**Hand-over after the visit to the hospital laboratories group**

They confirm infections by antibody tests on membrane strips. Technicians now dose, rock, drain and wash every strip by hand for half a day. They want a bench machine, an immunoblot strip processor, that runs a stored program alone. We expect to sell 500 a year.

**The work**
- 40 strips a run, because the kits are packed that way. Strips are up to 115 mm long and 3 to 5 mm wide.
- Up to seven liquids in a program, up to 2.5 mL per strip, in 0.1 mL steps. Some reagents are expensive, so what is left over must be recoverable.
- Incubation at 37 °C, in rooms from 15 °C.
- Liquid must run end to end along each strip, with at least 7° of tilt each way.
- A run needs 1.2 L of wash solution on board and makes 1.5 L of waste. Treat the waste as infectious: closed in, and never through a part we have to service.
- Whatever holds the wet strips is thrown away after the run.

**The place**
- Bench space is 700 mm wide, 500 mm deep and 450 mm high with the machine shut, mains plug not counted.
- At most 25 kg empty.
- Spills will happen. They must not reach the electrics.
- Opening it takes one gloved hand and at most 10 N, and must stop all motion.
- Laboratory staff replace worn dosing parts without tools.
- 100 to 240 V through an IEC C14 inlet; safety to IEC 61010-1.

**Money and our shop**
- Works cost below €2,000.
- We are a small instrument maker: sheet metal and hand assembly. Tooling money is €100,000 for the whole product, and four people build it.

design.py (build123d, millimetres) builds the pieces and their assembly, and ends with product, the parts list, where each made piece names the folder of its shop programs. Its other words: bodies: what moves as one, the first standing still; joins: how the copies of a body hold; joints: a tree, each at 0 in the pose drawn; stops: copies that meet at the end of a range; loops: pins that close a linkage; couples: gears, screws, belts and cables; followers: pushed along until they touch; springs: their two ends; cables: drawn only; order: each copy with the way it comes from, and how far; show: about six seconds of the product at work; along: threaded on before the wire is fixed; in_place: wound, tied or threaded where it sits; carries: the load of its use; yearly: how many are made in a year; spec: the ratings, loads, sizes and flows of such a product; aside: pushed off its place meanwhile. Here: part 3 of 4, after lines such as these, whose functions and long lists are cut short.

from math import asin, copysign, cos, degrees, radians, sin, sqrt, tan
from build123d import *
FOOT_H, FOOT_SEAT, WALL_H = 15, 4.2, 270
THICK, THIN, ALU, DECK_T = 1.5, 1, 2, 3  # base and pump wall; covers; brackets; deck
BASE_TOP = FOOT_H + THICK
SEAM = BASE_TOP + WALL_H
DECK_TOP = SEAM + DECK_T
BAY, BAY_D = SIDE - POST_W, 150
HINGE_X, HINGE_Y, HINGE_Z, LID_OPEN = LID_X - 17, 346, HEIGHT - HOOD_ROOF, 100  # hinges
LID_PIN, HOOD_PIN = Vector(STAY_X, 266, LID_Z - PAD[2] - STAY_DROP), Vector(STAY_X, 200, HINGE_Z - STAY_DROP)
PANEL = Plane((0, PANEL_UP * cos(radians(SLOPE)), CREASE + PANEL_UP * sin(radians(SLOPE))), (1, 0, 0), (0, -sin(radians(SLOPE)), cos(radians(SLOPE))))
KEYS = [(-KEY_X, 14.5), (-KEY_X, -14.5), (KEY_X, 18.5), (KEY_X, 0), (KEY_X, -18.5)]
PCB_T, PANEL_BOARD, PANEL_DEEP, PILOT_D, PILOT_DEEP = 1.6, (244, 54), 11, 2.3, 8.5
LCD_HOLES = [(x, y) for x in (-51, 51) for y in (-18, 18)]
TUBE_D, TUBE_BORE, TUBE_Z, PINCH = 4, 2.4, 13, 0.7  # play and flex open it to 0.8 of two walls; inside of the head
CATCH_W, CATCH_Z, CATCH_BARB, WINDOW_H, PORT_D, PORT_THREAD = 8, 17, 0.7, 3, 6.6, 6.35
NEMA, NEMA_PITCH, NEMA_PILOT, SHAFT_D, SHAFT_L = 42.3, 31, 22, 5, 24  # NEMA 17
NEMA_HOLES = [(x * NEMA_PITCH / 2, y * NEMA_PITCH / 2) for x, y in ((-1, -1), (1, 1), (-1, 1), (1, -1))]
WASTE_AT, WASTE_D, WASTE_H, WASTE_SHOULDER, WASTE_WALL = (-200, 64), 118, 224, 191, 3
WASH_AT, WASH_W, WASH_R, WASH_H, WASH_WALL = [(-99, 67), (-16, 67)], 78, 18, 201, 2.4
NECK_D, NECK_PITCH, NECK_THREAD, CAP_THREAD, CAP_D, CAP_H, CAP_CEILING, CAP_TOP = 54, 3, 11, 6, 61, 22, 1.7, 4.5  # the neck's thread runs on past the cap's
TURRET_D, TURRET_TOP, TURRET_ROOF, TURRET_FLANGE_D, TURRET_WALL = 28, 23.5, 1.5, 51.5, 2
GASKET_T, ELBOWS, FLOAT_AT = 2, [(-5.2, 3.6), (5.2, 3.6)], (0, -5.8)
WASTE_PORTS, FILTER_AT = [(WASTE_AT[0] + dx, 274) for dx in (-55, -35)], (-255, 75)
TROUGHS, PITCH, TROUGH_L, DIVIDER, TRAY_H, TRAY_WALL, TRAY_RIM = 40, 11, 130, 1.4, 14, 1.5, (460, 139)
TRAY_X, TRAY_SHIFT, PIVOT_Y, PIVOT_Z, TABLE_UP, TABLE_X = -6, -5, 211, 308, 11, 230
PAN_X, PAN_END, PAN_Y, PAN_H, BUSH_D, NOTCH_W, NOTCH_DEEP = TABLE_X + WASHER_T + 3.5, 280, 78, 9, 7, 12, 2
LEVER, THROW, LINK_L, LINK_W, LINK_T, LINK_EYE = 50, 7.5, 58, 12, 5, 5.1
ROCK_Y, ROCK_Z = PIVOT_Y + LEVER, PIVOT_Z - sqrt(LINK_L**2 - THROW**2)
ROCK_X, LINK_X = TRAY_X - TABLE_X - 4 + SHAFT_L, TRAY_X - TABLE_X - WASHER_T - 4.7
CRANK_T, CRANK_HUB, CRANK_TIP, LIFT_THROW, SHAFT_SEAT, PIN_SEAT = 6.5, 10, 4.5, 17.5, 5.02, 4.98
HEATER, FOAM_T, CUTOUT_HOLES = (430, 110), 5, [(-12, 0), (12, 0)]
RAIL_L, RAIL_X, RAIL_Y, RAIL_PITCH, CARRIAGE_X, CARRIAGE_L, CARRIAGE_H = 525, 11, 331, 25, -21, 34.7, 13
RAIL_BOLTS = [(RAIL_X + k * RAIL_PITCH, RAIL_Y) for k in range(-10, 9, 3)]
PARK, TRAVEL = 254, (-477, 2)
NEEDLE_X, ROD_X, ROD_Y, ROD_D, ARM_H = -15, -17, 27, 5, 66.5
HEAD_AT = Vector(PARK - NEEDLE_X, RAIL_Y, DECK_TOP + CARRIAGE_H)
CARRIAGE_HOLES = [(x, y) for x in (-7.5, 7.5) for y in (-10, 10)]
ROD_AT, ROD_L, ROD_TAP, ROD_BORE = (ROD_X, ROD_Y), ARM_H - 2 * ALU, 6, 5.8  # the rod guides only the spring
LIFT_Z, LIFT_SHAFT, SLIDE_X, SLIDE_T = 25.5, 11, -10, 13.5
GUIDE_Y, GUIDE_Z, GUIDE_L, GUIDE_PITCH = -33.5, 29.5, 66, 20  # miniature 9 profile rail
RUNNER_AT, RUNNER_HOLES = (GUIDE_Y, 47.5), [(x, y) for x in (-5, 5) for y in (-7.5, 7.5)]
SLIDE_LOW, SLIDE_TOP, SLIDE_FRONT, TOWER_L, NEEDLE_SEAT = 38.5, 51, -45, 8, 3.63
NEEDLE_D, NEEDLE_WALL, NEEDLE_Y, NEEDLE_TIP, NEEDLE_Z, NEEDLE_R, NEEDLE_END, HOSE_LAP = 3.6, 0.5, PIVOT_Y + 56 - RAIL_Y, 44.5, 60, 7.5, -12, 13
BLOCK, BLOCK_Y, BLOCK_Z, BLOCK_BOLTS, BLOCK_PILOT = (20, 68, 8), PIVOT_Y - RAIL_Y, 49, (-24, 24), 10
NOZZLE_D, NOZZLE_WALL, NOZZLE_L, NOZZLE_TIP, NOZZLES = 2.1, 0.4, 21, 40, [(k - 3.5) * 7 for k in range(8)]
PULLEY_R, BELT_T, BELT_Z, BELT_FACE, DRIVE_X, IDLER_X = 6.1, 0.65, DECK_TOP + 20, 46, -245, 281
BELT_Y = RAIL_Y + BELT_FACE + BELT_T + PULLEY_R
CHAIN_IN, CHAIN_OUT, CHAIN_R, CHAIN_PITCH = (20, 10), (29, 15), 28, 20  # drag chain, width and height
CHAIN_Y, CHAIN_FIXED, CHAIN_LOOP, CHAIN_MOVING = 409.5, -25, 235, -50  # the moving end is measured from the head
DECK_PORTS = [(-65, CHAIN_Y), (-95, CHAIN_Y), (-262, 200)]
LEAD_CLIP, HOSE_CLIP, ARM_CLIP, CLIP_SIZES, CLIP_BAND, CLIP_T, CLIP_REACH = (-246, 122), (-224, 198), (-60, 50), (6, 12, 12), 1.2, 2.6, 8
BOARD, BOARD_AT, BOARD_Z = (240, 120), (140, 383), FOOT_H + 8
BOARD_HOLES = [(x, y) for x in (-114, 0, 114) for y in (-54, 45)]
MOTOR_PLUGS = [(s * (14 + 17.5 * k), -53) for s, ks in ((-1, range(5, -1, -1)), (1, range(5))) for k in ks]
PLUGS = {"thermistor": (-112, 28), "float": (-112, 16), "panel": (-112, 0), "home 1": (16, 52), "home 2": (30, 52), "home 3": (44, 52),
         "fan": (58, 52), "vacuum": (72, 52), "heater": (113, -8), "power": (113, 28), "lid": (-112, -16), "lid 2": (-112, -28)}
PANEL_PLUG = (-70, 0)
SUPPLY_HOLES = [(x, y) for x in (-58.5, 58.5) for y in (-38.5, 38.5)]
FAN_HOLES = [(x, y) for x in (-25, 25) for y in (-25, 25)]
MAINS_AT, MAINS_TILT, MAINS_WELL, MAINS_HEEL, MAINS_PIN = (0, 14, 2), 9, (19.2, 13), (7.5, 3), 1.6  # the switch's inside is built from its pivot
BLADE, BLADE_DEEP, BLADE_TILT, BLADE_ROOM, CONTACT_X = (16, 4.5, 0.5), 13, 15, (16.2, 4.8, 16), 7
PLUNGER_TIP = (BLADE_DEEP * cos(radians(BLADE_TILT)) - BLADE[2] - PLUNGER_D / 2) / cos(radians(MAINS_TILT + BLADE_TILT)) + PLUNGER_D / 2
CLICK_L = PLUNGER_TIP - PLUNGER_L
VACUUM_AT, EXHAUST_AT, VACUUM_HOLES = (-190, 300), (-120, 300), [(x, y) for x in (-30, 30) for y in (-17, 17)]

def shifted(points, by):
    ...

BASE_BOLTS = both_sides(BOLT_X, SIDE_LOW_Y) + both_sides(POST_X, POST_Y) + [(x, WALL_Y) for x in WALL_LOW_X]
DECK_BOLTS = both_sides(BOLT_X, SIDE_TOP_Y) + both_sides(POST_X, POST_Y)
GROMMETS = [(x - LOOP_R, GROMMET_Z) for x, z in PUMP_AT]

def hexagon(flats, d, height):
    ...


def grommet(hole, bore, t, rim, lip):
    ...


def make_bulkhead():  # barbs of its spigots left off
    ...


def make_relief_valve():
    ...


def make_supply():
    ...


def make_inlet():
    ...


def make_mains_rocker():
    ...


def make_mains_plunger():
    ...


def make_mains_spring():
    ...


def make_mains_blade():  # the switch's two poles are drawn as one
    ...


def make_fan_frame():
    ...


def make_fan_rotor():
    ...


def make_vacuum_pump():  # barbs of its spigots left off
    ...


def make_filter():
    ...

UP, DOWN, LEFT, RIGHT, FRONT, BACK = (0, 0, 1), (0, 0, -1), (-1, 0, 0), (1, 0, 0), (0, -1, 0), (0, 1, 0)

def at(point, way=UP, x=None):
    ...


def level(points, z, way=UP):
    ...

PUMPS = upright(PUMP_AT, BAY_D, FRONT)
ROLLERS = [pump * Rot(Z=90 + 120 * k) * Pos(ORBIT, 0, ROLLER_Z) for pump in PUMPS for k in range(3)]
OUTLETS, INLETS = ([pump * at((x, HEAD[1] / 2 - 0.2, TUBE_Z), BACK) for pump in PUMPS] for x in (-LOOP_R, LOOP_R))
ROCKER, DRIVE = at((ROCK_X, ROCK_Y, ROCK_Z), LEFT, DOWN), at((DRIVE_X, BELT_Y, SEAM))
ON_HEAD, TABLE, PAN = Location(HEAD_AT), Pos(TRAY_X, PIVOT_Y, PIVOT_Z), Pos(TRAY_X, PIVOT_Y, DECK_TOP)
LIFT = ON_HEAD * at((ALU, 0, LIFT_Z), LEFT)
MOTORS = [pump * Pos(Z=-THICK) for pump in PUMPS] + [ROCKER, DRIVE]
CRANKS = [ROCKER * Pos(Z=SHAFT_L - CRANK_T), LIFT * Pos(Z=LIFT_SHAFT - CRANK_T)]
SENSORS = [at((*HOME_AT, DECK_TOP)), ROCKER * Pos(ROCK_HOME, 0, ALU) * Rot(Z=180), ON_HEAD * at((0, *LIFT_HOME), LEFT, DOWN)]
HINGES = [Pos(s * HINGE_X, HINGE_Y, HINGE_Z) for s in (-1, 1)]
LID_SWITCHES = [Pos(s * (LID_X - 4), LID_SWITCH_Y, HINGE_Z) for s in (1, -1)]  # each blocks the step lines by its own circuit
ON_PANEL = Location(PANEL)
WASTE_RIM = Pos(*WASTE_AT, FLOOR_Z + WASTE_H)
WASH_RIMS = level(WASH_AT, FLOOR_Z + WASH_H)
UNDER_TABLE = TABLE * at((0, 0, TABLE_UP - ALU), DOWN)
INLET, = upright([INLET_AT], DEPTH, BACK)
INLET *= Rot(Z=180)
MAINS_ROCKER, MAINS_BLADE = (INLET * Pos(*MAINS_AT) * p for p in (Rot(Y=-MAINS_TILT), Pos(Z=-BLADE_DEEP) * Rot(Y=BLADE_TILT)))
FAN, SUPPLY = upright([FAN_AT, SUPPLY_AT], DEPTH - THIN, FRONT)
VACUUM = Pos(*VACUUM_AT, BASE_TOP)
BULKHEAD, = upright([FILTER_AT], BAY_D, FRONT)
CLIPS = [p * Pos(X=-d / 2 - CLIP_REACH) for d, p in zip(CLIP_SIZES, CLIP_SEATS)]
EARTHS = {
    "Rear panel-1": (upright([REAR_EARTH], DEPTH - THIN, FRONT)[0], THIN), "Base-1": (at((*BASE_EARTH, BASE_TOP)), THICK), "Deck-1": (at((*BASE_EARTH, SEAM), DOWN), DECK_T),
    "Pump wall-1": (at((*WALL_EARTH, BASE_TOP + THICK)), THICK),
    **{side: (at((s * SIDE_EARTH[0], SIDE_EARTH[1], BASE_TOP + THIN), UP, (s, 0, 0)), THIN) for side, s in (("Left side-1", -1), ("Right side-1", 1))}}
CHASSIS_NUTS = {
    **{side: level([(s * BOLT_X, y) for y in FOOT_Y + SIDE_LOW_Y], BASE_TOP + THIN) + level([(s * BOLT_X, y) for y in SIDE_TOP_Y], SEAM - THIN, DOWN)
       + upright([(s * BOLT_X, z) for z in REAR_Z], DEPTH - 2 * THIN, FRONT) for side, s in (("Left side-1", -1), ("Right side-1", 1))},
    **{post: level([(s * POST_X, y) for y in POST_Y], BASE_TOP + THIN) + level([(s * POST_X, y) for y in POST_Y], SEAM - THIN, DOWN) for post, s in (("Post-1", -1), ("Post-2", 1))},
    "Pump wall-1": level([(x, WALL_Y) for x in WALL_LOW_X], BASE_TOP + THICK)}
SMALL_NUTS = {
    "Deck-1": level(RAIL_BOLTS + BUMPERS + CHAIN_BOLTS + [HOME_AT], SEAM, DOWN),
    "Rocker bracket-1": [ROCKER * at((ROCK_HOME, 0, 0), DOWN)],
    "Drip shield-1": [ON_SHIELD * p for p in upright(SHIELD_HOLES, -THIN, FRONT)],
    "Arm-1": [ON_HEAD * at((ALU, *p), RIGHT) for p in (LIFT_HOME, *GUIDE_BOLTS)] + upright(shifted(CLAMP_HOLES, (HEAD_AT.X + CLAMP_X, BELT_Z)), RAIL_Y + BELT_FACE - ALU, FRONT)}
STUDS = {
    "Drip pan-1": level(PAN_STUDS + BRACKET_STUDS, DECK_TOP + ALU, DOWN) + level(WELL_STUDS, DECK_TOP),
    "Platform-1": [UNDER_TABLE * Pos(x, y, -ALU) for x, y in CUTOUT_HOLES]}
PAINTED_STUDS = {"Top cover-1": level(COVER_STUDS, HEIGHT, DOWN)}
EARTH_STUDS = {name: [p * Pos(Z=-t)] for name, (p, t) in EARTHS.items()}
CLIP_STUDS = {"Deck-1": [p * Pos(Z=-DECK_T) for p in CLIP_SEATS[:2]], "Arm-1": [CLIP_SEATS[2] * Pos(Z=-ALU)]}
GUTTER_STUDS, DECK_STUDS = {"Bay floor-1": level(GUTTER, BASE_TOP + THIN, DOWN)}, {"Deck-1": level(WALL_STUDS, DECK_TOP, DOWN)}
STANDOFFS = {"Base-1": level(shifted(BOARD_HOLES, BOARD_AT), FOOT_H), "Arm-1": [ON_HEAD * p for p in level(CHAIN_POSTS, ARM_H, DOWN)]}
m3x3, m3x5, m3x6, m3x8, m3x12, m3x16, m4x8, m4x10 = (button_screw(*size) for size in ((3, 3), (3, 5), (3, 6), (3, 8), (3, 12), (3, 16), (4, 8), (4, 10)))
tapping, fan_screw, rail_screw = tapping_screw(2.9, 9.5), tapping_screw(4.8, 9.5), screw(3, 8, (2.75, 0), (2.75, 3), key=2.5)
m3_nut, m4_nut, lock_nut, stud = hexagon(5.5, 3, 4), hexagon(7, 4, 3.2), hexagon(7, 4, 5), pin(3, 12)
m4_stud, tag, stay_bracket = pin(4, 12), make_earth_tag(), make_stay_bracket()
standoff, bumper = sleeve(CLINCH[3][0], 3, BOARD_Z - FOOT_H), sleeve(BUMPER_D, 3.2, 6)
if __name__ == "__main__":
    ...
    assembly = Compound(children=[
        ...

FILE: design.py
        *[p * standoff for places in STANDOFFS.values() for p in places],  # Standoff
        *[p * m3x6 for p in level(shifted(BOARD_HOLES, BOARD_AT), BOARD_Z + PCB_T)],  # Board screw
        VACUUM * make_vacuum_pump(),  # Vacuum pump-1
        *[VACUUM * p * m4x8 for p in level(VACUUM_HOLES, -THICK, DOWN)],  # Mount screw
        VACUUM * Pos(10, 0, 73) * make_relief_valve(),  # Relief valve-1
        Pos(*EXHAUST_AT, BASE_TOP) * grommet(9, 6, THICK, 13, 1.8),  # Exhaust grommet-1
        BULKHEAD * make_bulkhead(),  # Bulkhead-1
        BULKHEAD * at((0, 0, -THICK), DOWN) * hexagon(11, 8, 4),  # Bulkhead nut-1
        BULKHEAD * Pos(Z=4) * make_filter(),  # Filter-1
        SUPPLY * make_supply(),  # Power supply-1
        *[SUPPLY * p * m3x3 for p in level(SUPPLY_HOLES, -THIN, DOWN)],  # Supply screw
        INLET * make_inlet(),  # Mains inlet-1
        MAINS_ROCKER * make_mains_rocker(),  # Mains rocker-1
        MAINS_ROCKER * Pos(Z=-CLICK_L) * make_mains_spring(),  # Mains spring-1
        MAINS_ROCKER * Pos(Z=-PLUNGER_TIP) * make_mains_plunger(),  # Mains plunger-1
        MAINS_BLADE * make_mains_blade(),  # Mains blade-1
        *[p * m4_stud for p, in EARTH_STUDS.values()],  # Earth stud
        *[p * tag for p, t in EARTHS.values()],  # Earth tag
        *[p * Pos(Z=1.6) * m4_nut for p, t in EARTHS.values()],  # Earth nut
        FAN * make_fan_frame(),  # Fan frame-1
        FAN * make_fan_rotor(),  # Fan rotor-1
        *[FAN * p * fan_screw for p in level(FAN_HOLES, -THIN, DOWN)],  # Fan screw
    ])


# ---------------------------------------------------------------- the product

def each(name, count, first=1):
    return [f"{name}-{k}" for k in range(first, first + count)]


def put(copies, way=UP, travel=30):
    return {"put": copies.split(", ") if isinstance(copies, str) else copies, "from": way, "travel": travel}


def group(name, *steps):
    return {"group": name, "steps": list(steps)}


def made(folder, material, finish, **more):
    return {"folder": folder, "material": material, "finish": finish, **more}


def bought(name, material, finish, grams, **more):
    return {"bought": name, "material": material, "finish": finish, "grams": grams, **more}


def thread(male, d, pitch, start, end, places=((0, 0),)):
    return [{"male": male, "d": d, "pitch": pitch, "from": (*p, start), "to": (*p, end)} for p in places]


def joint(name, kind, on, place, axis, **more):
    return {"name": name, "type": kind, "on": on, "moves": name, "at": place.position, "axis": axis, **more}


def act(name, joint_name, start, end, grip, point, by, curve, hold="Base-1"):
    return {"act": name, "joint": joint_name, "from": start, "to": end, "grip": grip, "at": point, "hold": hold, "by": by, "curve": curve, "source": "worked"}


def clinched():
    """For each sheet, its clinch nuts and studs with the side that each is pressed in from."""
    found = {}
    for name, table, side in (("Chassis nut", CHASSIS_NUTS, 1), ("Clinch nut", SMALL_NUTS, 1), ("Stud", STUDS, -1), ("Cover stud", PAINTED_STUDS, -1),
                              ("Earth stud", EARTH_STUDS, -1), ("Clip stud", CLIP_STUDS, -1), ("Gutter stud", GUTTER_STUDS, -1), ("Wall stud", DECK_STUDS, -1), ("Standoff", STANDOFFS, -1)):
        for k, (sheet, p) in enumerate(((sheet, p) for sheet, places in table.items() for p in places), 1):
            found.setdefault(sheet, []).append((f"{name}-{k}", Plane(p).z_dir * side))
    found["Deck-1"] += [("Idler stud-1", DOWN)]
    return found


CLINCHED = clinched()


def sheet(name):
    earth = [put(f"Earth {part}-{k}", Plane(EARTHS[name][0]).z_dir) for k, owner in enumerate(EARTHS, 1) if owner == name for part in ("tag", "nut")]
    return [put(name), *[put(c, way, 4 if "nut" in c else 14) for c, way in CLINCHED[name]], *earth]


def with_nuts(name):
    return [name, *[c for c, way in CLINCHED[name]]]


WHITE, STEEL, SHEET_ALU, ACETAL, SOFT = "#f4f3ee paint", "steel DC01", "aluminium 5052-H32", "acetal (POM)", dict(flexible=True)
NATURAL = "#efeee6 plastic"
STEPPER, PANCAKE = "NEMA 17 stepper motor 24 V 1.3 A, 42 x 34, D shaft 5, 0.26 N m", "NEMA 17 stepper motor 24 V 0.7 A, 42 x 20, short D shaft 5 x 11, 0.14 N m"
RAIL, LIFT_RAIL = f"miniature 12 profile rail and carriage, cut {RAIL_L} long, 2.84 kN", f"miniature 9 profile rail and carriage, cut {GUIDE_L} long, 1.86 kN"
HINGE = "concealed friction hinge, 0.45 N m, slotted for M3"
SWITCH, MAINS = "tactile switch 12 x 12 x 7.3, surface mount, square head, 2.6 N", "IEC appliance inlet with switch and fuse, C14, 10 A, snap-in, 1 mm, rocker 3 N, its spring 1.3 N/mm, free length 10"
COOLER = "fan 60 x 25, 24 V 2 W, 38 m3/h"
NECK = {"waste": thread(True, NECK_D, NECK_PITCH, WASTE_H - NECK_THREAD, WASTE_H), "wash": thread(True, NECK_D, NECK_PITCH, WASH_H - NECK_THREAD, WASH_H), "cap": thread(False, NECK_D, NECK_PITCH, -CAP_THREAD, 0)}
UNION = "bulkhead union M8, for hose 4, with nut"
FLOAT = "reed float switch, M6 stem, with seal and nut, 24 V 0.1 A"
N = range(1, len(PUMPS) + 1)
FITTINGS = each("Pump port", 14) + each("Inlet elbow", 2)  # the outlets, then the inlets
CAPS = {"wash 1": ("Wash bottle-1", "Wash cap-1", WASH_RIMS[0]), "wash 2": ("Wash bottle-2", "Wash cap-2", WASH_RIMS[1]), "waste": ("Waste bottle-1", "Waste cap-1", WASTE_RIM)}
PULLEY_FEED = 20 * 2 / 360  # mm a degree: 20 teeth of 2 mm pitch


def to_trough(number):
    """The drive pulley's angle that brings the head over a trough."""
    return (TRAY_X + (number - (TROUGHS + 1) / 2) * PITCH - PARK) / PULLEY_FEED


def line(d, finish, *stops):
    """A hose or lead through (point, direction) on the frame, or (body, point, direction)."""
    return {"d": d, "finish": finish, "through": [["frame", *stop][-3:] for stop in stops]}


def spot(place, *point):
    return (place * Pos(*point)).position


def plug(x, y, dx=0, dy=0):
    """The last stretch of a lead, down into a plug on the controller."""
    return [((BOARD_AT[0] + x + dx, BOARD_AT[1] + y + dy, BOARD_Z + z), DOWN) for z in (45, PCB_T + 3)]


def through_deck(port, way, dx=0, dy=0):
    return [((DECK_PORTS[port][0] + dx, DECK_PORTS[port][1] + dy, SEAM + way[2] * dz), way) for dz in (-14, 14)]

def through_chain(y, out):
    """From the chain's fixed end round its loop to the head, at a distance out from the links' middle."""
    y, middle, r = CHAIN_Y + y, DECK_TOP + CHAIN_R + CHAIN_OUT[1] / 2, CHAIN_R + out
    return [((CHAIN_FIXED - 10, y, middle - r), RIGHT), ((CHAIN_LOOP, y, middle - r), RIGHT), ((CHAIN_LOOP + r, y, middle), UP), ((CHAIN_LOOP, y, middle + r), LEFT),
            ("head", (HEAD_AT.X + CHAIN_MOVING - 10, y, middle + r), LEFT)]


def through_clip(k, dx, dz, body="frame"):
    return [(body, spot(CLIPS[k], dx, 0, CLIP_SIZES[k] / 2 + CLIP_BAND + dz) + (0, dy, 0), BACK) for dy in (-6, 6)]


def backward(stops):
    return [(*stop[:-1], -Vector(stop[-1])) for stop in stops[::-1]]


def feed_hose(k):
    """It keeps left of the electronics, and passes behind the arm to the clip on its right side."""
    barb, (x, z), (u, v, _) = spot(OUTLETS[k], 0, 0, 15), GROMMETS[k], Vector(4.3, 0).rotate(Axis.Z, 45 * k)
    nozzle = HEAD_AT + (NEEDLE_X, BLOCK_Y + NOZZLES[-1 - k], NOZZLE_TIP + NOZZLE_L)
    return line(3.2, HOSE, (barb, UP), ((x, barb.Y + 1, z - 8), UP), ((x, BAY_D - 3, z), BACK), ((x, BAY_D + 15, z), BACK), ((DECK_PORTS[0][0] + u, 300, z + v), BACK),
                *through_deck(0, UP, u, v), *through_chain(3.4 * (k % 4) - 2.4, 3.4 * (k // 4) - 1.7),
                *[("head", HEAD_AT + (dx, 54 + u, 55 + v), RIGHT) for dx in (CHAIN_MOVING - 10, -5)], ("head", HEAD_AT + (10 + u, 39, 55 + v), FRONT),
                *backward(through_clip(2, -v, u, "head")), ("head", nozzle + (24 + u, 22, 6 + v / 2), FRONT), ("head", nozzle + (10, 0, 10), LEFT),
                ("head", nozzle, DOWN), ("head", nozzle + (0, 0, -7.5), DOWN))


def from_waste(port, dx, *in_clip):
    """A hanging loop that lets the bottle come out of the bay and the turret lift off it, then the wall's grommet and the clip."""
    (x, z), y = WASTE_PORTS[port], BAY_D - 22 + 12 * port + dx
    return [((-222, y, 235), DOWN), ((-222, y, 135), DOWN), ((-238, y, 115), LEFT), ((-255, y, 135), UP), ((-255, y, 235), UP),
            *[((x + dx, BAY_D + dy, z), BACK) for dy in (-4, 20)], *through_clip(1, *in_clip)]


def from_heater(start, k, *to):
    """Out under the platform's front lip, clear of its ears, to the clip and the controller."""
    x = 10 - HEATER[0] / 2 + 2 * k
    return line(1.6, LEAD if k else "red rubber", *start, ("tilt", spot(UNDER_TABLE, x, HEATER[1] / 2, 0.5 if k else 7), FRONT), ((TRAY_X + x, PIVOT_Y - PAN_Y, DECK_TOP + PAN_H + 3), FRONT),
                ((TRAY_X + x - 20, 100 - 2 * k, DECK_TOP + 3), LEFT), *through_clip(0, 1.7 * (k - 1), -1.4), *through_deck(2, DOWN, 2 * k - 2, -4), ((-100, 290 + 2 * k, 140), RIGHT), *plug(*to))


HOSE, LEAD, EARTH = "#e6e4d6 rubber", "black rubber", "green rubber"
POLES = [(-1, "red rubber"), (1, LEAD)]
BARBS = [spot(WASTE_RIM, x, y + 10, TURRET_TOP + 5) for x, y in ELBOWS]
LIVE, NEUTRAL, GROUND, MINUS, PLUS = (spot(SUPPLY, 71, y, 14) for y in (28.5, 19, 9.5, -9.5, -28.5))
TAGS = [(spot(p, -12, 0, 0.8), Plane(p).z_dir) for p, t in EARTHS.values()]
CABLES = [  # the cores of a motor, sensor, thermistor or panel lead are drawn as one
    *[feed_hose(k) for k in range(len(PUMPS))],
    line(5, HOSE, ("turret", BARBS[0], BACK), *from_waste(0, 0, -2.7, -1.5), ((-190, 222, 276), RIGHT), *through_deck(0, UP), *through_chain(-7, 0),
         ("head", HEAD_AT + (CHAIN_MOVING - 20, 54, 42), FRONT), ("needle", HEAD_AT + (NEEDLE_X, NEEDLE_END - 2, NEEDLE_Z), FRONT)),
    line(5, HOSE, ("turret", BARBS[1], BACK), ((-222, 134, 235), DOWN), ((-222, 134, 70), DOWN), ((-245, 120, 34), (-1, -1, 0)), ((-260, 96, 55), UP),
         *[(spot(BULKHEAD, 0, 0, z), BACK) for z in (40, 30)]),
    line(6, HOSE, (spot(BULKHEAD, 0, 0, -9), BACK), ((-215, 250, 140), (1, 1, 0)), (spot(VACUUM, 10, 0, 108), DOWN), (spot(VACUUM, 10, 0, 98), DOWN)),
    line(6, HOSE, (spot(VACUUM, 32, 0, 73), UP), (spot(VACUUM, 32, 0, 83), UP), (spot(VACUUM, 51, 0, 102), RIGHT), *[((*EXHAUST_AT, z), DOWN) for z in (100, FOOT_H - 4)]),
    *[line(1.2, LEAD, ("turret", spot(WASTE_RIM, FLOAT_AT[0], FLOAT_AT[1] + s, TURRET_TOP + 5), LEFT), *from_waste(1, s, s, 3), ((-218, 220, 200), DOWN), *plug(*PLUGS["float"], 0, 1.25 * s)) for s in (-1, 1)],
    *[line(3, LEAD, (spot(p, 0, -NEMA / 2, -29), -Plane(p).y_dir), ((spot(p, 0, 0, 0).X, 250, 70), BACK), *plug(*to)) for p, to in zip(MOTORS[:8], MOTOR_PLUGS)],
    *[line(3, LEAD, (spot(p, 0, -NEMA / 2, -29), -Plane(p).y_dir), ((-100, 330, 200), RIGHT), *plug(*to)) for p, to in zip(MOTORS[8:], MOTOR_PLUGS[8:])],
    line(3, LEAD, ("head", spot(LIFT, NEMA / 2, 0, -15), BACK), ("head", HEAD_AT + (-60, 56, 42), LEFT), *backward(through_chain(-7, 3.4)), *through_deck(1, DOWN, 3), *plug(*MOTOR_PLUGS[10])),
    line(2, LEAD, (spot(SENSORS[0], -5, 0, 3), LEFT), ((-265, RAIL_Y - 20, DECK_TOP + 1), FRONT), *through_deck(2, DOWN, 3, 4), ((-100, 290, 160), RIGHT), *plug(*PLUGS["home 1"])),
    line(2, LEAD, (spot(SENSORS[1], -5, 0, 3), DOWN), ((-100, 330, 190), RIGHT), ((110, 390, 100), RIGHT), *plug(*PLUGS["home 2"])),
    line(2, LEAD, ("head", spot(SENSORS[2], 5, 4, 3), BACK), ("head", HEAD_AT + (-60, 56, 46), LEFT), *backward(through_chain(-7, -3.6)), *through_deck(1, DOWN, -3),
         ((-40, 400, 120), DOWN), *plug(*PLUGS["home 3"])),
    line(1.6, "red rubber", ("tilt", spot(UNDER_TABLE, -19, 4, 0.5), RIGHT), ("tilt", spot(UNDER_TABLE, 0, 4, 17), RIGHT)),
    from_heater([("tilt", spot(UNDER_TABLE, 0, -4, 17), LEFT)], 0, *PLUGS["heater"], 0, -2), from_heater([], 1, *PLUGS["heater"], 0, 2), from_heater([], 2, *PLUGS["thermistor"]),
    line(3, LEAD, (spot(ON_PANEL, *PANEL_PLUG, -PANEL_DEEP - PCB_T - 3), -PANEL.z_dir), ((-225, 90, DECK_TOP + 4), LEFT), *through_clip(0, -0.9, 1), *through_deck(2, DOWN, -3, 2),
         ((-100, 290, 130), RIGHT), *plug(*PLUGS["panel"])),
    *[line(1, LEAD, (spot(LID_SWITCHES[1], s, -11.5, -3), FRONT), ((-280 + s, 130, DECK_TOP + 1), BACK), *through_deck(2, DOWN, -5.5, s),
           ((-100, 286 + s, 120), RIGHT), *plug(*PLUGS["lid 2"], 0, 1.25 * s)) for s in (-1, 1)],
    *[line(1, LEAD, (spot(LID_SWITCHES[0], s, -11.5, -3), FRONT), ((240, 80 + s, DECK_TOP + 1), LEFT), ((-225, 80 + s, DECK_TOP + 1), LEFT), *through_clip(0, 1.5, 0.9 + 0.5 * s),
           *through_deck(2, DOWN, 2 + s, 0), ((-100, 290 + s, 120), RIGHT), *plug(*PLUGS["lid"], 0, 1.25 * s)) for s in (-1, 1)],
    *[line(1.6, colour, (spot(VACUUM, -50, 8 * s, 32), LEFT), ((-200, 360 + s, 80), RIGHT), ((150, 400 + s, 90), RIGHT), *plug(*PLUGS["vacuum"], 1.25 * s)) for s, colour in POLES],
    *[line(1.2, colour, (spot(FAN, s, -30, 3), DOWN), *plug(*PLUGS["fan"], 1.25 * s)) for s, colour in POLES],
    *[line(2.5, colour, (spot(INLET, x, y, -30), FRONT), (to, BACK)) for colour, x, y, to in (("brown rubber", 7, -15.5, LIVE), ("blue rubber", -7, -15.5, NEUTRAL))],
    *[line(2.5, EARTH, TAGS[0], (to, BACK)) for to in (spot(INLET, 0, -11.5, -30), GROUND)],
    *[line(2.5, EARTH, TAGS[1], *backward([to])) for to in [TAGS[0], *TAGS[2:]]],
    *[line(2.5, colour, (start, FRONT), *plug(*PLUGS["power"], 0, 2 * s)) for (s, colour), start in zip(POLES, (PLUS, MINUS))]]

product = {
    "name": "Automated immunoblot strip processor, 40 strips",
    "yearly": 500,
    "pieces": {
        **{name: made(name.lower().replace(" ", "_"), *how) for name, how in {
            **dict.fromkeys(("Base", "Post", "Left side", "Right side", "Pump wall", "Bay floor", "Rear panel", "Top cover"), (STEEL, WHITE)),
            **dict.fromkeys(("Deck", "Drip shield", "Drip pan", "Pan tower", "Pan end", "Platform", "Rocker bracket", "Arm", "Belt clamp", "Stay", "Stay bracket"), (SHEET_ALU, "aluminium")),
            **dict.fromkeys(("Pump base", "Link", "Slide", "Nozzle block", "Prime well"), (ACETAL, NATURAL)),
            **dict.fromkeys(("Panel board", "Controller"), ("FR4", "green plastic")),
            **dict.fromkeys(("Needle", "Nozzle"), ("stainless steel 316", "stainless steel")),
            "Hood": ("cast polyurethane", WHITE), "Flush pull": ("ABS", "#a9a7a5 plastic"),
            "Lid": ("PETG", "#8f8a93 plastic"), "Hinge pad": ("PETG", "#8f8a93 plastic"),
            "Keypad": ("PET", "#c4c4cc plastic"), "Display bezel": ("PET", "#30363b plastic"), "Key": ("ABS", "white plastic"), "Label": ("PET", "#cfcdc4 plastic"),
            "Pump cover": ("PP", "#d9dddf plastic"), "Rotor": (ACETAL, "#4a78b0 plastic"), "Roller": ("PA6", NATURAL),
            "Turret": ("PP", NATURAL), "Gutter dam": ("rubber", "white rubber"), "Cap gasket": ("silicone", "white rubber"), "Tray": ("PS medical", "white plastic"), "Insulation": ("foam", "dark grey foam"),
            "Crank": ("aluminium 6061-T6", "aluminium"), "Guide rod": ("stainless steel 303", "stainless steel"), "Spring": ("stainless steel 304", "stainless steel")}.items()},
        "Overlay": made("overlay", "PET", "clear", **SOFT),
        "Waste bottle": made("waste_bottle", "HDPE", NATURAL, threads=NECK["waste"]),
        "Wash bottle": made("wash_bottle", "HDPE", NATURAL, threads=NECK["wash"]),
        "Waste cap": made("waste_cap", "PP", "#eeeadb plastic", threads=NECK["cap"]),
        "Wash cap": made("wash_cap", "PP", NATURAL, threads=NECK["cap"]),
        # Screws of the motors, pumps, rail, head, cranks, pulley and idler go in with medium thread lock
        **{name: {"bought": size} for size, names in {
            "ISO7380 M3x3": ["Supply screw"], "ISO7380 M3x5": ["Arm screw", "Bracket screw"], "ISO7380 M3x6": ["Hinge screw", "Pad screw", "Motor screw", "Rod screw", "Board screw", "Display screw", "Shield screw"],
            "ISO7380 M3x8": ["Pump screw", "Clamp screw", "Chain screw"], "ISO7380 M3x12": ["Bumper screw", "Sensor screw"], "ISO7380 M3x16": ["Slide screw"], "ISO7380 M4x10": ["Foot screw"],
            "ISO7380 M4x8": ["Base screw", "Deck screw", "Rear screw", "Hood screw", "Mount screw"], "ISO4762 M3x8": ["Rail screw", "Lift rail screw"], "ISO4026 M3x6": ["Set screw"],
            "TAPPING 2.9x9.5": ["Panel screw", "Block screw"], "TAPPING 4.8x9.5": ["Fan screw"], "ISO2338 5x20": ["Crank pin"],
            "ISO10511 M3": ["Cover nut", "Pan nut", "Cut-out nut", "Gutter nut"], "ISO4032 M4": ["Earth nut"], "ISO10511 M4": ["Lock nut", "Clip nut", "Wall nut"],
            "ISO7089 M3": ["Cover washer"], "ISO7089 M4": ["Seat washer", "Clip washer"], "MAGNET 6x3": ["Lid magnet"],
            "CLINCH M3": ["Clinch nut"], "CLINCH M4": ["Chassis nut"], "STANDOFF M3x8": ["Standoff"],
            "STUD M3x12": ["Stud"], "STUD M4x8": ["Idler stud"], "STUD M4x12": ["Earth stud", "Clip stud", "Wall stud"], "INSERT M3x4": ["Hinge insert", "Pad insert"], "INSERT M4x8": ["Hood insert"]}.items() for name in names},
        **{name: bought(f"shoulder screw 5 x {length}, M4, 12.9", "alloy steel 12.9", "blackened steel", 4, threads=thread(True, 4, 0.7, -2, -8))
           for name, length in (("Pivot screw", 6), ("Crank screw", 6), ("Stay pivot", 6), ("Link screw", 10), ("Idler screw", 10), ("Stay stop", 10))},
        "Cover stud": {"bought": "STUD M3x12", "finish": WHITE},  # pressed in before the cover is coated
        "Gutter stud": {"bought": "STUD M3x8", "finish": WHITE},  # likewise, so the coat seals the gutter
        "Needle screw": {"bought": "ISO4026 M3x6", "material": "stainless steel A4", "finish": "stainless steel"},
        "Foot": bought("rubber foot 20 x 15, screw hole M4, 9 kg", "rubber", "black rubber", 5),
        "Hose grommet": bought("rubber grommet for a 6 mm hole, 6 x 4, 1.5 mm panel", "rubber", "#cfcab8 rubber", 0.2, **SOFT),
        "Elbow seal": bought("EPDM grommet for a 6 mm hole, 6 x 4, 1.5 mm panel", "EPDM rubber", "#cfcab8 rubber", 0.2, **SOFT),
        "Waste grommet": bought("rubber grommet for an 8 mm hole, 8 x 5, 1.5 mm panel", "rubber", "#cfcab8 rubber", 0.5, **SOFT),
        "Exhaust grommet": bought("rubber grommet for a 9 mm hole, 9 x 6, 1.5 mm panel", "rubber", "black rubber", 0.5, **SOFT),
        "Hose end": bought("silicone hose 3 x 5", "silicone", HOSE, 0.2, **SOFT),  # the waste hose, where it is tied on the needle
        "Hose tie": bought("cable tie 2.5 x 100, nylon, 80 N", "pa66", NATURAL, 0.3, **SOFT),
        "Deck grommet": bought("rubber grommet for a 20 mm hole, 20 x 15, 3 mm panel", "rubber", "black rubber", 2, **SOFT),
        "Lead clip": bought("nylon P-clip 6 mm, 10 wide, M4, black", "pa6", "black plastic", 0.7, **SOFT),
        "Hose clip": bought("nylon P-clip 12 mm, 10 wide, M4, black", "pa6", "black plastic", 1, **SOFT),
        "Drag chain": bought("drag chain 10 x 20 inside, R 28, travel 480", "pa6 glass filled", "black plastic", 80),
        "Chain bracket": bought("end bracket for drag chain 10 x 20", "pa6 glass filled", "black plastic", 4),
        "Lid switch": bought("self-adhesive reed switch 23 x 6 x 6, normally open, 24 V 0.1 A", "ABS", "white plastic", 2),
        "Hinge leaf": bought(HINGE, "stainless steel 301", "stainless steel", 11),
        "Hinge shaft": bought(HINGE, "stainless steel 420", "stainless steel", 10),
        "Display": bought("graphic LCD module 192 x 64, I2C, 5 V 0.3 W", "glass", "black plastic", 45, threads=thread(False, 3, 0.5, 0, 6, LCD_HOLES)),
        "Key switch": bought(SWITCH, "pa6", "black plastic", 0.9),
        "Switch button": bought(SWITCH, "pom", "grey plastic", 0.1),
        "Stepper": bought(STEPPER, "laminated steel", "black paint", 216, threads=thread(False, 3, 0.5, 0, -4.5, NEMA_HOLES)),
        "Stepper shaft": bought(STEPPER, "stainless steel 303", "ground steel", 4),
        "Lift motor": bought(PANCAKE, "laminated steel", "black paint", 135, threads=thread(False, 3, 0.5, 0, -4.5, NEMA_HOLES)),
        "Lift shaft": bought(PANCAKE, "stainless steel 303", "ground steel", 3),
        "Pump tube": bought("silicone pump tube 2.4 x 4", "silicone", "white rubber", 1.2, tube=TUBE_D, **SOFT),
        "Pump port": bought("panel-mount female luer lock, 1/4-28, to barb 2.4", "PP", "#eeeadb plastic", 0.4, threads=thread(True, PORT_THREAD, 25.4 / 28, 0, -6)),
        "Inlet elbow": bought("panel-mount elbow, 1/4-28, barb 1.6 to barb 2.4", "PP", "#eeeadb plastic", 0.4, threads=thread(True, PORT_THREAD, 25.4 / 28, 0, -6)),
        "Port nut": bought("panel nut 1/4-28", "PP", "#eeeadb plastic", 0.1, threads=thread(False, PORT_THREAD, 25.4 / 28, 0, 3)),
        "Luer barb": bought("male luer lock to barb 1.6", "PP", "#eeeadb plastic", 0.6),
        "Elbow": bought("reducing elbow, barb 4 to barb 3", "PP", NATURAL, 0.5),
        "Dip tube": bought("silicone hose 4 x 6", "silicone", "white rubber", 0.6, **SOFT),  # keeps the waste from the vacuum port
        "Float switch": bought(FLOAT, "PP", NATURAL, 8, threads=thread(True, 6, 1, 5, -TURRET_ROOF)),
        "Float nut": bought(FLOAT, "PP", NATURAL, 0.2, threads=thread(False, 6, 1, 0, 4)),
        "Bush": bought("flanged plain bush 5 x 7 x 5, flange 11, plastic", "filled pa6 with solid lubricant", "dark grey plastic", 0.2),
        "Heater": bought("self-adhesive foil heater 24 V 80 W with thermistor", "polyimide", "orange plastic", 60),
        "Thermal cut-out": bought("bimetal disc thermostat, 60 C, opens when hot, 10 A", "phenolic", "black plastic", 6),
        "Rail": bought(RAIL, "bearing steel", "ground steel", 341),
        "Carriage": bought(RAIL, "bearing steel", "ground steel", 34, threads=thread(False, 3, 0.5, CARRIAGE_H, CARRIAGE_H - 3.5, CARRIAGE_HOLES)),
        "Lift rail": bought(LIFT_RAIL, "bearing steel", "ground steel", 25),
        "Lift carriage": bought(LIFT_RAIL, "bearing steel", "ground steel", 16, threads=thread(False, 3, 0.5, -SLIDE_X, -SLIDE_X - 3, RUNNER_HOLES)),
        "Bumper": bought("polyurethane bumper sleeve 8 x 6, bore 3.2", "TPU", "black plastic", 0.3),
        "Home sensor": bought("reflective optical sensor, 5 V 0.1 W", "pbt", "black plastic", 2),
        "Pulley": bought("timing pulley GT2, 20 teeth, 6 mm belt, bore 5", "aluminium 6061", "aluminium", 6,
                         threads=[{"male": False, "d": 3, "pitch": 0.5, "from": (0, 2.5, 3.5), "to": (0, 8, 3.5)}]),
        "Idler": bought("ball-bearing idler pulley GT2, 20 teeth, bore 5", "aluminium 6061", "aluminium", 5),
        "Idler post": bought("brass hexagon pillar M4 x 15, tapped through", "brass", "brass", 4, threads=thread(False, 4, 0.7, 0, 15)),
        "Belt": bought("timing belt GT2, 6 wide, endless, 1092 long", "rubber", "black rubber", 8, **SOFT),
        "Vacuum pump": bought("diaphragm vacuum pump on rubber mounts, 24 V 8 W, 6 L/min", "PPS-GF40", "black plastic", 300, threads=thread(False, 4, 0.7, 0, 8, VACUUM_HOLES)),
        "Filter": bought("hydrophobic PTFE filter capsule 0.2 um, push-on", "PP", NATURAL, 6),  # changed by hand in the bay, behind the waste bottle
        "Bulkhead": bought(UNION, "PP", NATURAL, 1, threads=thread(True, 8, 1.25, 0, -8)),
        "Bulkhead nut": bought(UNION, "PP", NATURAL, 0.2, threads=thread(False, 8, 1.25, 0, 4)),
        "Relief valve": bought("in-line vacuum relief valve, opens at 0.2 bar, push-on", "PP", NATURAL, 5),
        "Power supply": bought("enclosed power supply 24 V 150 W, 6.5 A, 159 x 97 x 30", "aluminium", "aluminium", 480, threads=thread(False, 3, 0.5, 0, 2, SUPPLY_HOLES)),
        "Earth tag": bought("earth ring tag M4 with toothed face", "tinned copper", "tin", 1),
        "Mains inlet": bought(MAINS, "pa6", "black plastic", 28),
        "Mains rocker": bought(MAINS, "pc", "red plastic", 1.5),
        "Mains spring": bought(MAINS, "stainless spring steel 301", "stainless steel", 0.07),
        "Mains plunger": bought(MAINS, "pa66", NATURAL, 0.03),
        "Mains blade": bought(MAINS, "brass C260", "silver", 0.3),
        "Fan frame": bought(COOLER, "pbt, glass-filled", "black plastic", 38),
        "Fan rotor": bought(COOLER, "pbt, glass-filled", "dark grey plastic", 26)},
    "bodies": {
        "frame": [],
        "lid": ["Lid-1", *each("Hinge pad", 3), *each("Pad insert", 6), *each("Hinge leaf", 2), *each("Pad screw", 4), *each("Lid magnet", 2),
                "Stay bracket-1", *each("Bracket screw", 2), "Stay pivot-1", "Seat washer-4", "Lock nut-4"],
        "stay": ["Stay-1"],
        **{f"key {k}": [f"Key-{k}", f"Switch button-{k}"] for k in range(1, 6)},
        **{f"pump {k}": [f"Rotor-{k}", f"Stepper shaft-{k}"] for k in N},
        **{f"roller {k}": [f"Roller-{k}"] for k in range(1, len(ROLLERS) + 1)},
        **{f"{name} bottle": [vessel] for name, (vessel, lid, rim) in CAPS.items()},
        **{f"wash {k} cap": [f"Wash cap-{k}", f"Cap gasket-{k}"] for k in (1, 2)},
        "waste cap": ["Waste cap-1", "Cap gasket-3"],
        "turret": ["Turret-1", "Float switch-1", "Float nut-1", *each("Elbow", 2), *each("Elbow seal", 2), "Dip tube-1"],
        "tilt": [*with_nuts("Platform-1"), *each("Pivot screw", 2), "Link screw-1", *each("Seat washer", 3), *each("Lock nut", 3), "Heater-1", "Insulation-1", "Thermal cut-out-1", *each("Cut-out nut", 2)],
        "tray": ["Tray-1"],
        "rocker": ["Stepper shaft-9", "Crank-1", "Set screw-1", "Crank screw-1", "Seat washer-6"],
        "link": ["Link-1"],
        "drive": ["Stepper shaft-10", "Pulley-1", "Set screw-3"],
        "idler": ["Idler-1"],
        "head": [*with_nuts("Arm-1"), "Carriage-1", *each("Arm screw", 4), "Belt clamp-1", *each("Clamp screw", 2), "Guide rod-1", *each("Rod screw", 2), "Spring-1",
                 "Lift rail-1", *each("Lift rail screw", 3), "Chain bracket-1", *each("Chain screw", 2, 3), "Hose clip-2", "Clip washer-3", "Clip nut-3",
                 "Lift motor-1", *each("Motor screw", 4, 9), "Home sensor-3", "Sensor screw-3", "Nozzle block-1", *each("Block screw", 2), *each("Nozzle", 8)],
        "lift": ["Lift shaft-1", "Crank-2", "Set screw-2", "Crank pin-1"],
        "needle": ["Slide-1", "Lift carriage-1", *each("Slide screw", 4), "Needle-1", "Needle screw-1", "Hose end-1", "Hose tie-1"],
        "mains": ["Mains rocker-1", "Mains spring-1"],
        "plunger": ["Mains plunger-1"],
        "blade": ["Mains blade-1"],
        "fan": ["Fan rotor-1"]},
    "joins": [
        *[[c, name, "press"] for name, parts in CLINCHED.items() for c, way in parts],
        ["Flush pull-1", "Left side-1", "glue"], ["Flush pull-2", "Right side-1", "glue"], ["Mains inlet-1", "Rear panel-1", "snap"],
        *[[c, "Pump wall-1", "snap"] for c in each("Hose grommet", 8) + each("Waste grommet", 2)],
        *[[c, "Deck-1", "snap"] for c in each("Deck grommet", 3)], ["Exhaust grommet-1", "Base-1", "snap"],
        *[[c, "Bay floor-1", "glue"] for c in each("Gutter dam", 2)],
        *[[c, "Hood-1", "overmould"] for c in each("Hood insert", 4) + each("Hinge insert", 6)],  # cast in
        *[[c, "Lid-1", "glue"] for c in each("Hinge pad", 3) + each("Lid magnet", 2)], *[[c, "Hood-1", "glue"] for c in each("Lid switch", 2)],
        *[[c, f"Hinge pad-{k // 2 + 1}", "press"] for k, c in enumerate(each("Pad insert", 6))],  # set hot
        ["Keypad-1", "Hood-1", "glue"], ["Overlay-1", "Keypad-1", "glue"], ["Display bezel-1", "Overlay-1", "glue"],
        *[[c, "Panel board-1", "solder"] for c in ["Display-1", *each("Key switch", 5)]],
        *[[f"Key-{k}", f"Switch button-{k}", "press"] for k in range(1, 6)],
        *[join for k in N for join in (
            [f"Pump cover-{k}", f"Pump base-{k}", "snap"], [f"Label-{k}", "Pump wall-1", "glue"],
            [f"Luer barb-{k}", f"Pump port-{k}", "press"],  # a luer lock draws the taper tight
            *[[c, f"Pump tube-{k}", "press"] for c in FITTINGS[k - 1::8]])],
        *[[f"Cap gasket-{k}", lid, "press"] for k, (vessel, lid, rim) in enumerate(CAPS.values(), 1)],
        *[[c, "Drip pan-1", "weld"] for c in each("Pan tower", 2) + ["Pan end-1"]], ["Prime well-1", "Drip pan-1", "rests"],
        *[join for k in (1, 2) for join in ([f"Bush-{k}", f"Pan tower-{k}", "press"], [f"Elbow seal-{k}", "Turret-1", "snap"], [f"Elbow-{k}", f"Elbow seal-{k}", "press"])],
        ["Heater-1", "Platform-1", "glue"], ["Insulation-1", "Heater-1", "glue"],
        ["Crank pin-1", "Crank-2", "press"], ["Dip tube-1", "Elbow-1", "press"], ["Filter-1", "Bulkhead-1", "press"], ["Relief valve-1", "Vacuum pump-1", "press"],
        ["Hose end-1", "Needle-1", "press"], ["Hose tie-1", "Hose end-1", "clamp"], *[[c, "Nozzle block-1", "press"] for c in each("Nozzle", 8)]],
    "joints": [
        joint("lid", "hinge", "frame", HINGES[0], LEFT, range=[0, LID_OPEN], holds_by=["Hinge leaf-1", "Hinge shaft-1"]),  # both hinges together hold it, from 30 degrees up
        joint("stay", "hinge", "lid", Pos(LID_PIN), RIGHT),  # its slot lets it swing 135 degrees
        *[joint(f"key {k}", "slide", "frame", ON_PANEL * Pos(p), -PANEL.z_dir, range=[0, 0.3]) for k, p in enumerate(KEYS, 1)],
        *[joint(f"pump {k}", "hinge", "frame", p, BACK) for k, p in zip(N, PUMPS)],
        *[joint(f"roller {k + 1}", "hinge", f"pump {k // 3 + 1}", p, FRONT) for k, p in enumerate(ROLLERS)],
        *[joint(f"{name} bottle", "slide", "frame", rim, FRONT, range=[0, 140], loose=True) for name, (vessel, lid, rim) in CAPS.items()],  # they stand free, the waste bottle on its hoses
        *[joint(f"{name} cap", "screw", f"{name} bottle", rim, UP, pitch=NECK_PITCH, range=[0, 720], comes_out=True, after={f"{name} bottle": 140}) for name, (vessel, lid, rim) in CAPS.items()],
        joint("turret", "hinge", "waste cap", WASTE_RIM, UP),
        joint("rocker", "hinge", "frame", ROCKER, RIGHT),
        joint("link", "hinge", "rocker", CRANKS[0] * Pos(Y=-THROW), RIGHT),
        joint("tilt", "hinge", "frame", TABLE, RIGHT),  # the link keeps it between -8 and 9 degrees
        joint("tray", "slide", "tilt", TABLE, UP, range=[0, 100], comes_out=True, holds_by="hand", after={"lid": LID_OPEN}),  # its weight keeps it between the lips
        joint("drive", "hinge", "frame", DRIVE, UP, range=[end / PULLEY_FEED for end in TRAVEL]),
        joint("idler", "hinge", "frame", Pos(IDLER_X, BELT_Y, BELT_Z), UP),
        joint("head", "slide", "frame", ON_HEAD, RIGHT, range=TRAVEL),
        joint("lift", "hinge", "head", LIFT, RIGHT),
        joint("needle", "slide", "head", ON_HEAD * Pos(SLIDE_X / 2, *RUNNER_AT), UP, range=[-2 * LIFT_THROW - 1, 0]),
        joint("mains", "hinge", "frame", MAINS_ROCKER, Plane(INLET).y_dir, range=[0, 2 * MAINS_TILT], holds_by=["Mains plunger-1", "Mains blade-1"]),
        joint("plunger", "slide", "mains", MAINS_ROCKER * Pos(Z=-CLICK_L), Plane(MAINS_ROCKER).z_dir, range=[0, 1]),
        joint("blade", "hinge", "frame", MAINS_BLADE, -Plane(INLET).y_dir, range=[0, 2 * BLADE_TILT]),
        joint("fan", "hinge", "frame", FAN, FRONT)],
    "stops": [
        {"joint": "lid", "at": 0, "between": ["Lid-1", "Hood-1"]}, {"joint": "lid", "at": LID_OPEN, "between": ["Stay-1", "Stay stop-1"]},
        *[{"joint": "mains", "at": end, "between": ["Mains rocker-1", "Mains inlet-1"]} for end in (0, 2 * MAINS_TILT)],
        *[{"joint": "blade", "at": end, "between": ["Mains blade-1", "Mains inlet-1"]} for end in (0, 2 * BLADE_TILT)],
        *[{"joint": "head", "at": end, "between": ["Carriage-1", c]} for end, c in zip(TRAVEL, each("Bumper", 2))]],
    "loops": [{"between": ["link", "tilt"], "at": (LINK_X, ROCK_Y, PIVOT_Z), "axis": RIGHT},
              {"between": ["stay", "frame"], "type": "slot", "at": HOOD_PIN, "axis": RIGHT, "along": (HOOD_PIN - LID_PIN).normalized()}],
    "couples": [
        {"follows": "idler", "drive": "drive", "between": ["Idler-1", "Pulley-1"], "belt": "Belt-1"},
        {"follows": "head", "drive": "drive", "ratio": PULLEY_FEED, "between": ["Belt clamp-1", "Pulley-1"], "belt": "Belt-1"}],  # no wheel: the clamp grips the belt's front run
    "followers": [{"joint": "needle", "between": ["Slide-1", "Crank pin-1"], "toward": -1},
                  {"joint": "plunger", "between": ["Mains plunger-1", "Mains blade-1"], "toward": -1},
                  {"joint": "blade", "between": ["Mains blade-1", "Mains plunger-1"], "toward": 1}],  # the plunger tips it either way as it crosses the fulcrum
    "springs": [{"copy": "Spring-1", "from": ["needle", HEAD_AT + (*ROD_AT, SLIDE_TOP)], "to": ["head", HEAD_AT + (*ROD_AT, ARM_H - ALU)]},
                {"copy": "Mains spring-1", "from": ["plunger", spot(MAINS_ROCKER, 0, 0, -CLICK_L)], "to": ["mains", MAINS_ROCKER.position]}],
    "cables": CABLES,
    "carries": [{"on": ["Bay floor-1"], "newtons": 45}],
    "order": [
        *sheet("Base-1"),
        put("Controller-1"), put(each("Board screw", 6)), put("Vacuum pump-1"), put(each("Mount screw", 4), DOWN), put("Relief valve-1, Exhaust grommet-1"),
        *[step for k in N for step in (
            group(f"rotor {k}", put(f"Rotor-{k}"), put(each("Roller", 3, 3 * k - 2), FRONT)),
            group(f"cassette {k}", put(f"Pump cover-{k}"), put(FITTINGS[k - 1::8], UP, 14), put(each("Port nut", 16)[k - 1::8], DOWN, 11), put(f"@rotor {k}", BACK),
                  {"put": [f"Pump tube-{k}"], "in_place": "wound"}))],  # pushed on its barbs, then fed in ahead of a roller as the rotor is turned by hand
        group("pumps", *sheet("Pump wall-1"), put(each("Hose grommet", 8) + each("Waste grommet", 2) + each("Label", 8), FRONT),
              *[put([f"Stepper-{k}", f"Stepper shaft-{k}"], BACK) for k in N], put(each("Pump base", 8), FRONT), put(each("Pump screw", 16), FRONT),
              *[put(f"@cassette {k}", FRONT) for k in N], put(each("Luer barb", 8), UP, 8), put("Bulkhead-1", FRONT), put("Bulkhead nut-1", BACK), put("Filter-1", FRONT)),
        put("@pumps"),
        *[step for name in ("Post-1", "Post-2") for step in (group(name.lower(), *sheet(name)), put("@" + name.lower()))],
        group("floor", *sheet("Bay floor-1"), put(each("Gutter dam", 2))), {"put": ["@floor"], "path": [[0, 0, 15], [0, -160, 0]]},
        group("left", *sheet("Left side-1"), put("Flush pull-1", LEFT)), put("@left", LEFT),
        group("right", *sheet("Right side-1"), put("Flush pull-2", RIGHT)), put("@right", RIGHT),
        put(each("Base screw", len(BASE_BOLTS)) + each("Gutter nut", 3), DOWN), put(each("Foot", 4), DOWN), put(each("Foot screw", 4), DOWN),
        group("platform", *sheet("Platform-1"), put("Heater-1", DOWN), put("Insulation-1", DOWN), put("Thermal cut-out-1", DOWN), put(each("Cut-out nut", 2), DOWN)),
        group("pan", put("Drip pan-1"), put(each("Pan tower", 2) + ["Pan end-1"]), *sheet("Drip pan-1")[1:], put("Bush-1", RIGHT), put("Bush-2", LEFT), put("@platform"), put(each("Seat washer", 2)),
              put("Pivot screw-1", LEFT), put("Pivot screw-2", RIGHT), put("Lock nut-1", RIGHT, 8), put("Lock nut-2", LEFT, 8), put("Prime well-1")),
        group("rocker drive", *sheet("Rocker bracket-1"), put("Stepper-9, Stepper shaft-9", RIGHT), put(each("Motor screw", 4), LEFT),
              put("Home sensor-2", LEFT), put("Sensor screw-2", LEFT), put("Crank-1", LEFT), put("Set screw-1", FRONT)),
        group("slide", put("Slide-1"), put("Needle-1", FRONT), put("Needle screw-1", LEFT), put("Guide rod-1", UP, 60), put("Spring-1")),
        group("lift crank", put("Crank-2"), put("Crank pin-1", LEFT)),
        group("nozzles", put("Nozzle block-1"), put(each("Nozzle", 8))),
        group("arm", *sheet("Arm-1")),
        group("traverse", put("Rail-1, Carriage-1"), put("@arm"), put(each("Arm screw", 4), UP, 8), put("Lift motor-1, Lift shaft-1", RIGHT), put(each("Motor screw", 4, 9), LEFT),
              put("Home sensor-3", LEFT), put("Sensor screw-3", LEFT), put("@lift crank", LEFT), put("Set screw-2", Plane(CRANKS[1]).y_dir, 8),
              put("Lift rail-1, Lift carriage-1", LEFT), put(each("Lift rail screw", 2), LEFT), put("Lift rail screw-3", LEFT) | {"aside": {"Lift carriage-1": [0, 0, -25]}},
              put("@slide", LEFT), put(each("Slide screw", 4), LEFT), put("Rod screw-1"), put("Rod screw-2", DOWN), put("@nozzles", LEFT), put(each("Block screw", 2), RIGHT),
              put("Chain bracket-1", DOWN), put(each("Chain screw", 2, 3), DOWN), *[put(c, RIGHT) for c in ("Hose clip-2", "Clip washer-3", "Clip nut-3")]),
        group("deck", *sheet("Deck-1"), put(each("Deck grommet", 3)), put("@pan"), put("@rocker drive", DOWN), put(each("Pan nut", 5), DOWN),
              put("Seat washer-3, Seat washer-6", LEFT), put("Link-1", DOWN, 80), put("Crank screw-1, Link screw-1", LEFT), put("Lock nut-3", RIGHT, 8),
              put(each("Bumper", 2) + ["Home sensor-1"]), put(each("Bumper screw", 2) + ["Sensor screw-1"]), put("@traverse"), put(each("Rail screw", len(RAIL_BOLTS))),
              put("Stepper-10, Stepper shaft-10", DOWN), put(each("Motor screw", 4, 5)), put("Pulley-1"), put("Set screw-3", BACK), put("Idler post-1"), put("Idler-1"), put("Idler screw-1"),
              {"put": ["Belt-1"], "in_place": "wound"},  # looped over both wheels, then tensioned by sliding the motor
              put("Belt clamp-1"), put(each("Clamp screw", 2), BACK),
              put("Drag chain-1", BACK, 40), put(each("Chain screw", 2)), put("Hose end-1", BACK, 15), {"put": ["Hose tie-1"], "in_place": "tied"},
              *[put(c) for c in ("Lead clip-1", "Clip washer-1", "Clip nut-1")], *[put(c, DOWN) for c in ("Hose clip-1", "Clip washer-2", "Clip nut-2")]),
        put("@deck", UP, 70), put(each("Deck screw", len(DECK_BOLTS))), {"put": each("Wall nut", 2), "path": [[0, 0, -15], [50, 0, 0], [0, 300, 0]]},
        group("panel", put("Panel board-1"), put("Display-1", PANEL.z_dir), put(each("Display screw", 4), -PANEL.z_dir),
              *[put([f"Key switch-{k}", f"Switch button-{k}"], PANEL.z_dir) for k in range(1, 6)], put(each("Key", 5), PANEL.z_dir)),
        group("lid", put("Lid-1"), put(each("Hinge pad", 3) + each("Lid magnet", 2), DOWN), put(each("Pad insert", 6), DOWN), put("Stay bracket-1", DOWN), put(each("Bracket screw", 2), DOWN)),
        group("cover", *sheet("Top cover-1")),
        group("hood", put("Hood-1"), put(each("Hood insert", 4) + each("Hinge insert", 6), DOWN),  # the inserts stand in the mould and are cast in
              put("@panel", -PANEL.z_dir, 20), put(each("Panel screw", 4), -PANEL.z_dir, 12), *[put(c, PANEL.z_dir) for c in ("Keypad-1", "Overlay-1", "Display bezel-1")], put(each("Lid switch", 2), DOWN),
              put("@cover"), put(each("Cover washer", 4), DOWN), put(each("Cover nut", 4), DOWN), put("@lid"),
              *[put([f"Hinge leaf-{k}", f"Hinge shaft-{k}"], DOWN) for k in (1, 2)], put(each("Hinge screw", 4) + each("Pad screw", 4), DOWN),
              put("Stay bracket-2", DOWN), put(each("Bracket screw", 2, 3), DOWN), put(each("Seat washer", 2, 4), DOWN), put("Stay-1", DOWN),
              put("Stay pivot-1", LEFT, 18), put("Stay stop-1", RIGHT), put("Lock nut-4", RIGHT, 8), put("Lock nut-5", LEFT, 8)),
        put("Tray-1"),  # the user lays it in through the open lid
        put("@hood", UP, 100), *[{"put": each("Hood screw", 4)[k::2], "path": [[0, 0, -12], [0, y, 0]]} for k, y in enumerate((-30, 30))],
        group("shield", *sheet("Drip shield-1")),

        group("rear", *sheet("Rear panel-1"), put("Mains inlet-1, Mains rocker-1, Mains spring-1, Mains plunger-1, Mains blade-1", BACK, 40), put("Power supply-1", FRONT), put(each("Supply screw", 4), BACK),
              put("Fan frame-1, Fan rotor-1", FRONT), put(each("Fan screw", 4), BACK), put("@shield", FRONT), put(each("Shield screw", 2), BACK)),
        put("@rear", BACK, 140), put(each("Rear screw", 4), BACK),
        group("waste cap", put("Waste cap-1"), put("Turret-1", DOWN, 50), put("Cap gasket-3", DOWN), put("Float switch-1", DOWN), put("Float nut-1"),
              put(each("Elbow seal", 2)), put(each("Elbow", 2)), put("Dip tube-1", DOWN)),
        *[group(f"wash {k} cap", put(f"Wash cap-{k}"), put(f"Cap gasket-{k}", DOWN)) for k in (1, 2)],
        *[step for name, (vessel, lid, rim) in CAPS.items() for step in (group(name, put(vessel), put(f"@{name} cap", UP, 80)), put("@" + name, FRONT, 140))]],
    "show": [
        {"move": {"lid": LID_OPEN}, "seconds": 1},
        {"move": {"drive": to_trough(8)}, "seconds": 1.2},
        {"move": {f"pump {k}": 720 for k in N}, "seconds": 0.8, "steady": True},
        {"move": {"rocker": 630}, "seconds": 1.6, "steady": True},
        {"move": {"lift": 160}, "seconds": 0.5}, {"move": {"lift": 0}, "seconds": 0.5},
        {"move": {"drive": to_trough(9)}, "seconds": 0.3}, {"move": {"lift": 160}, "seconds": 0.5}],
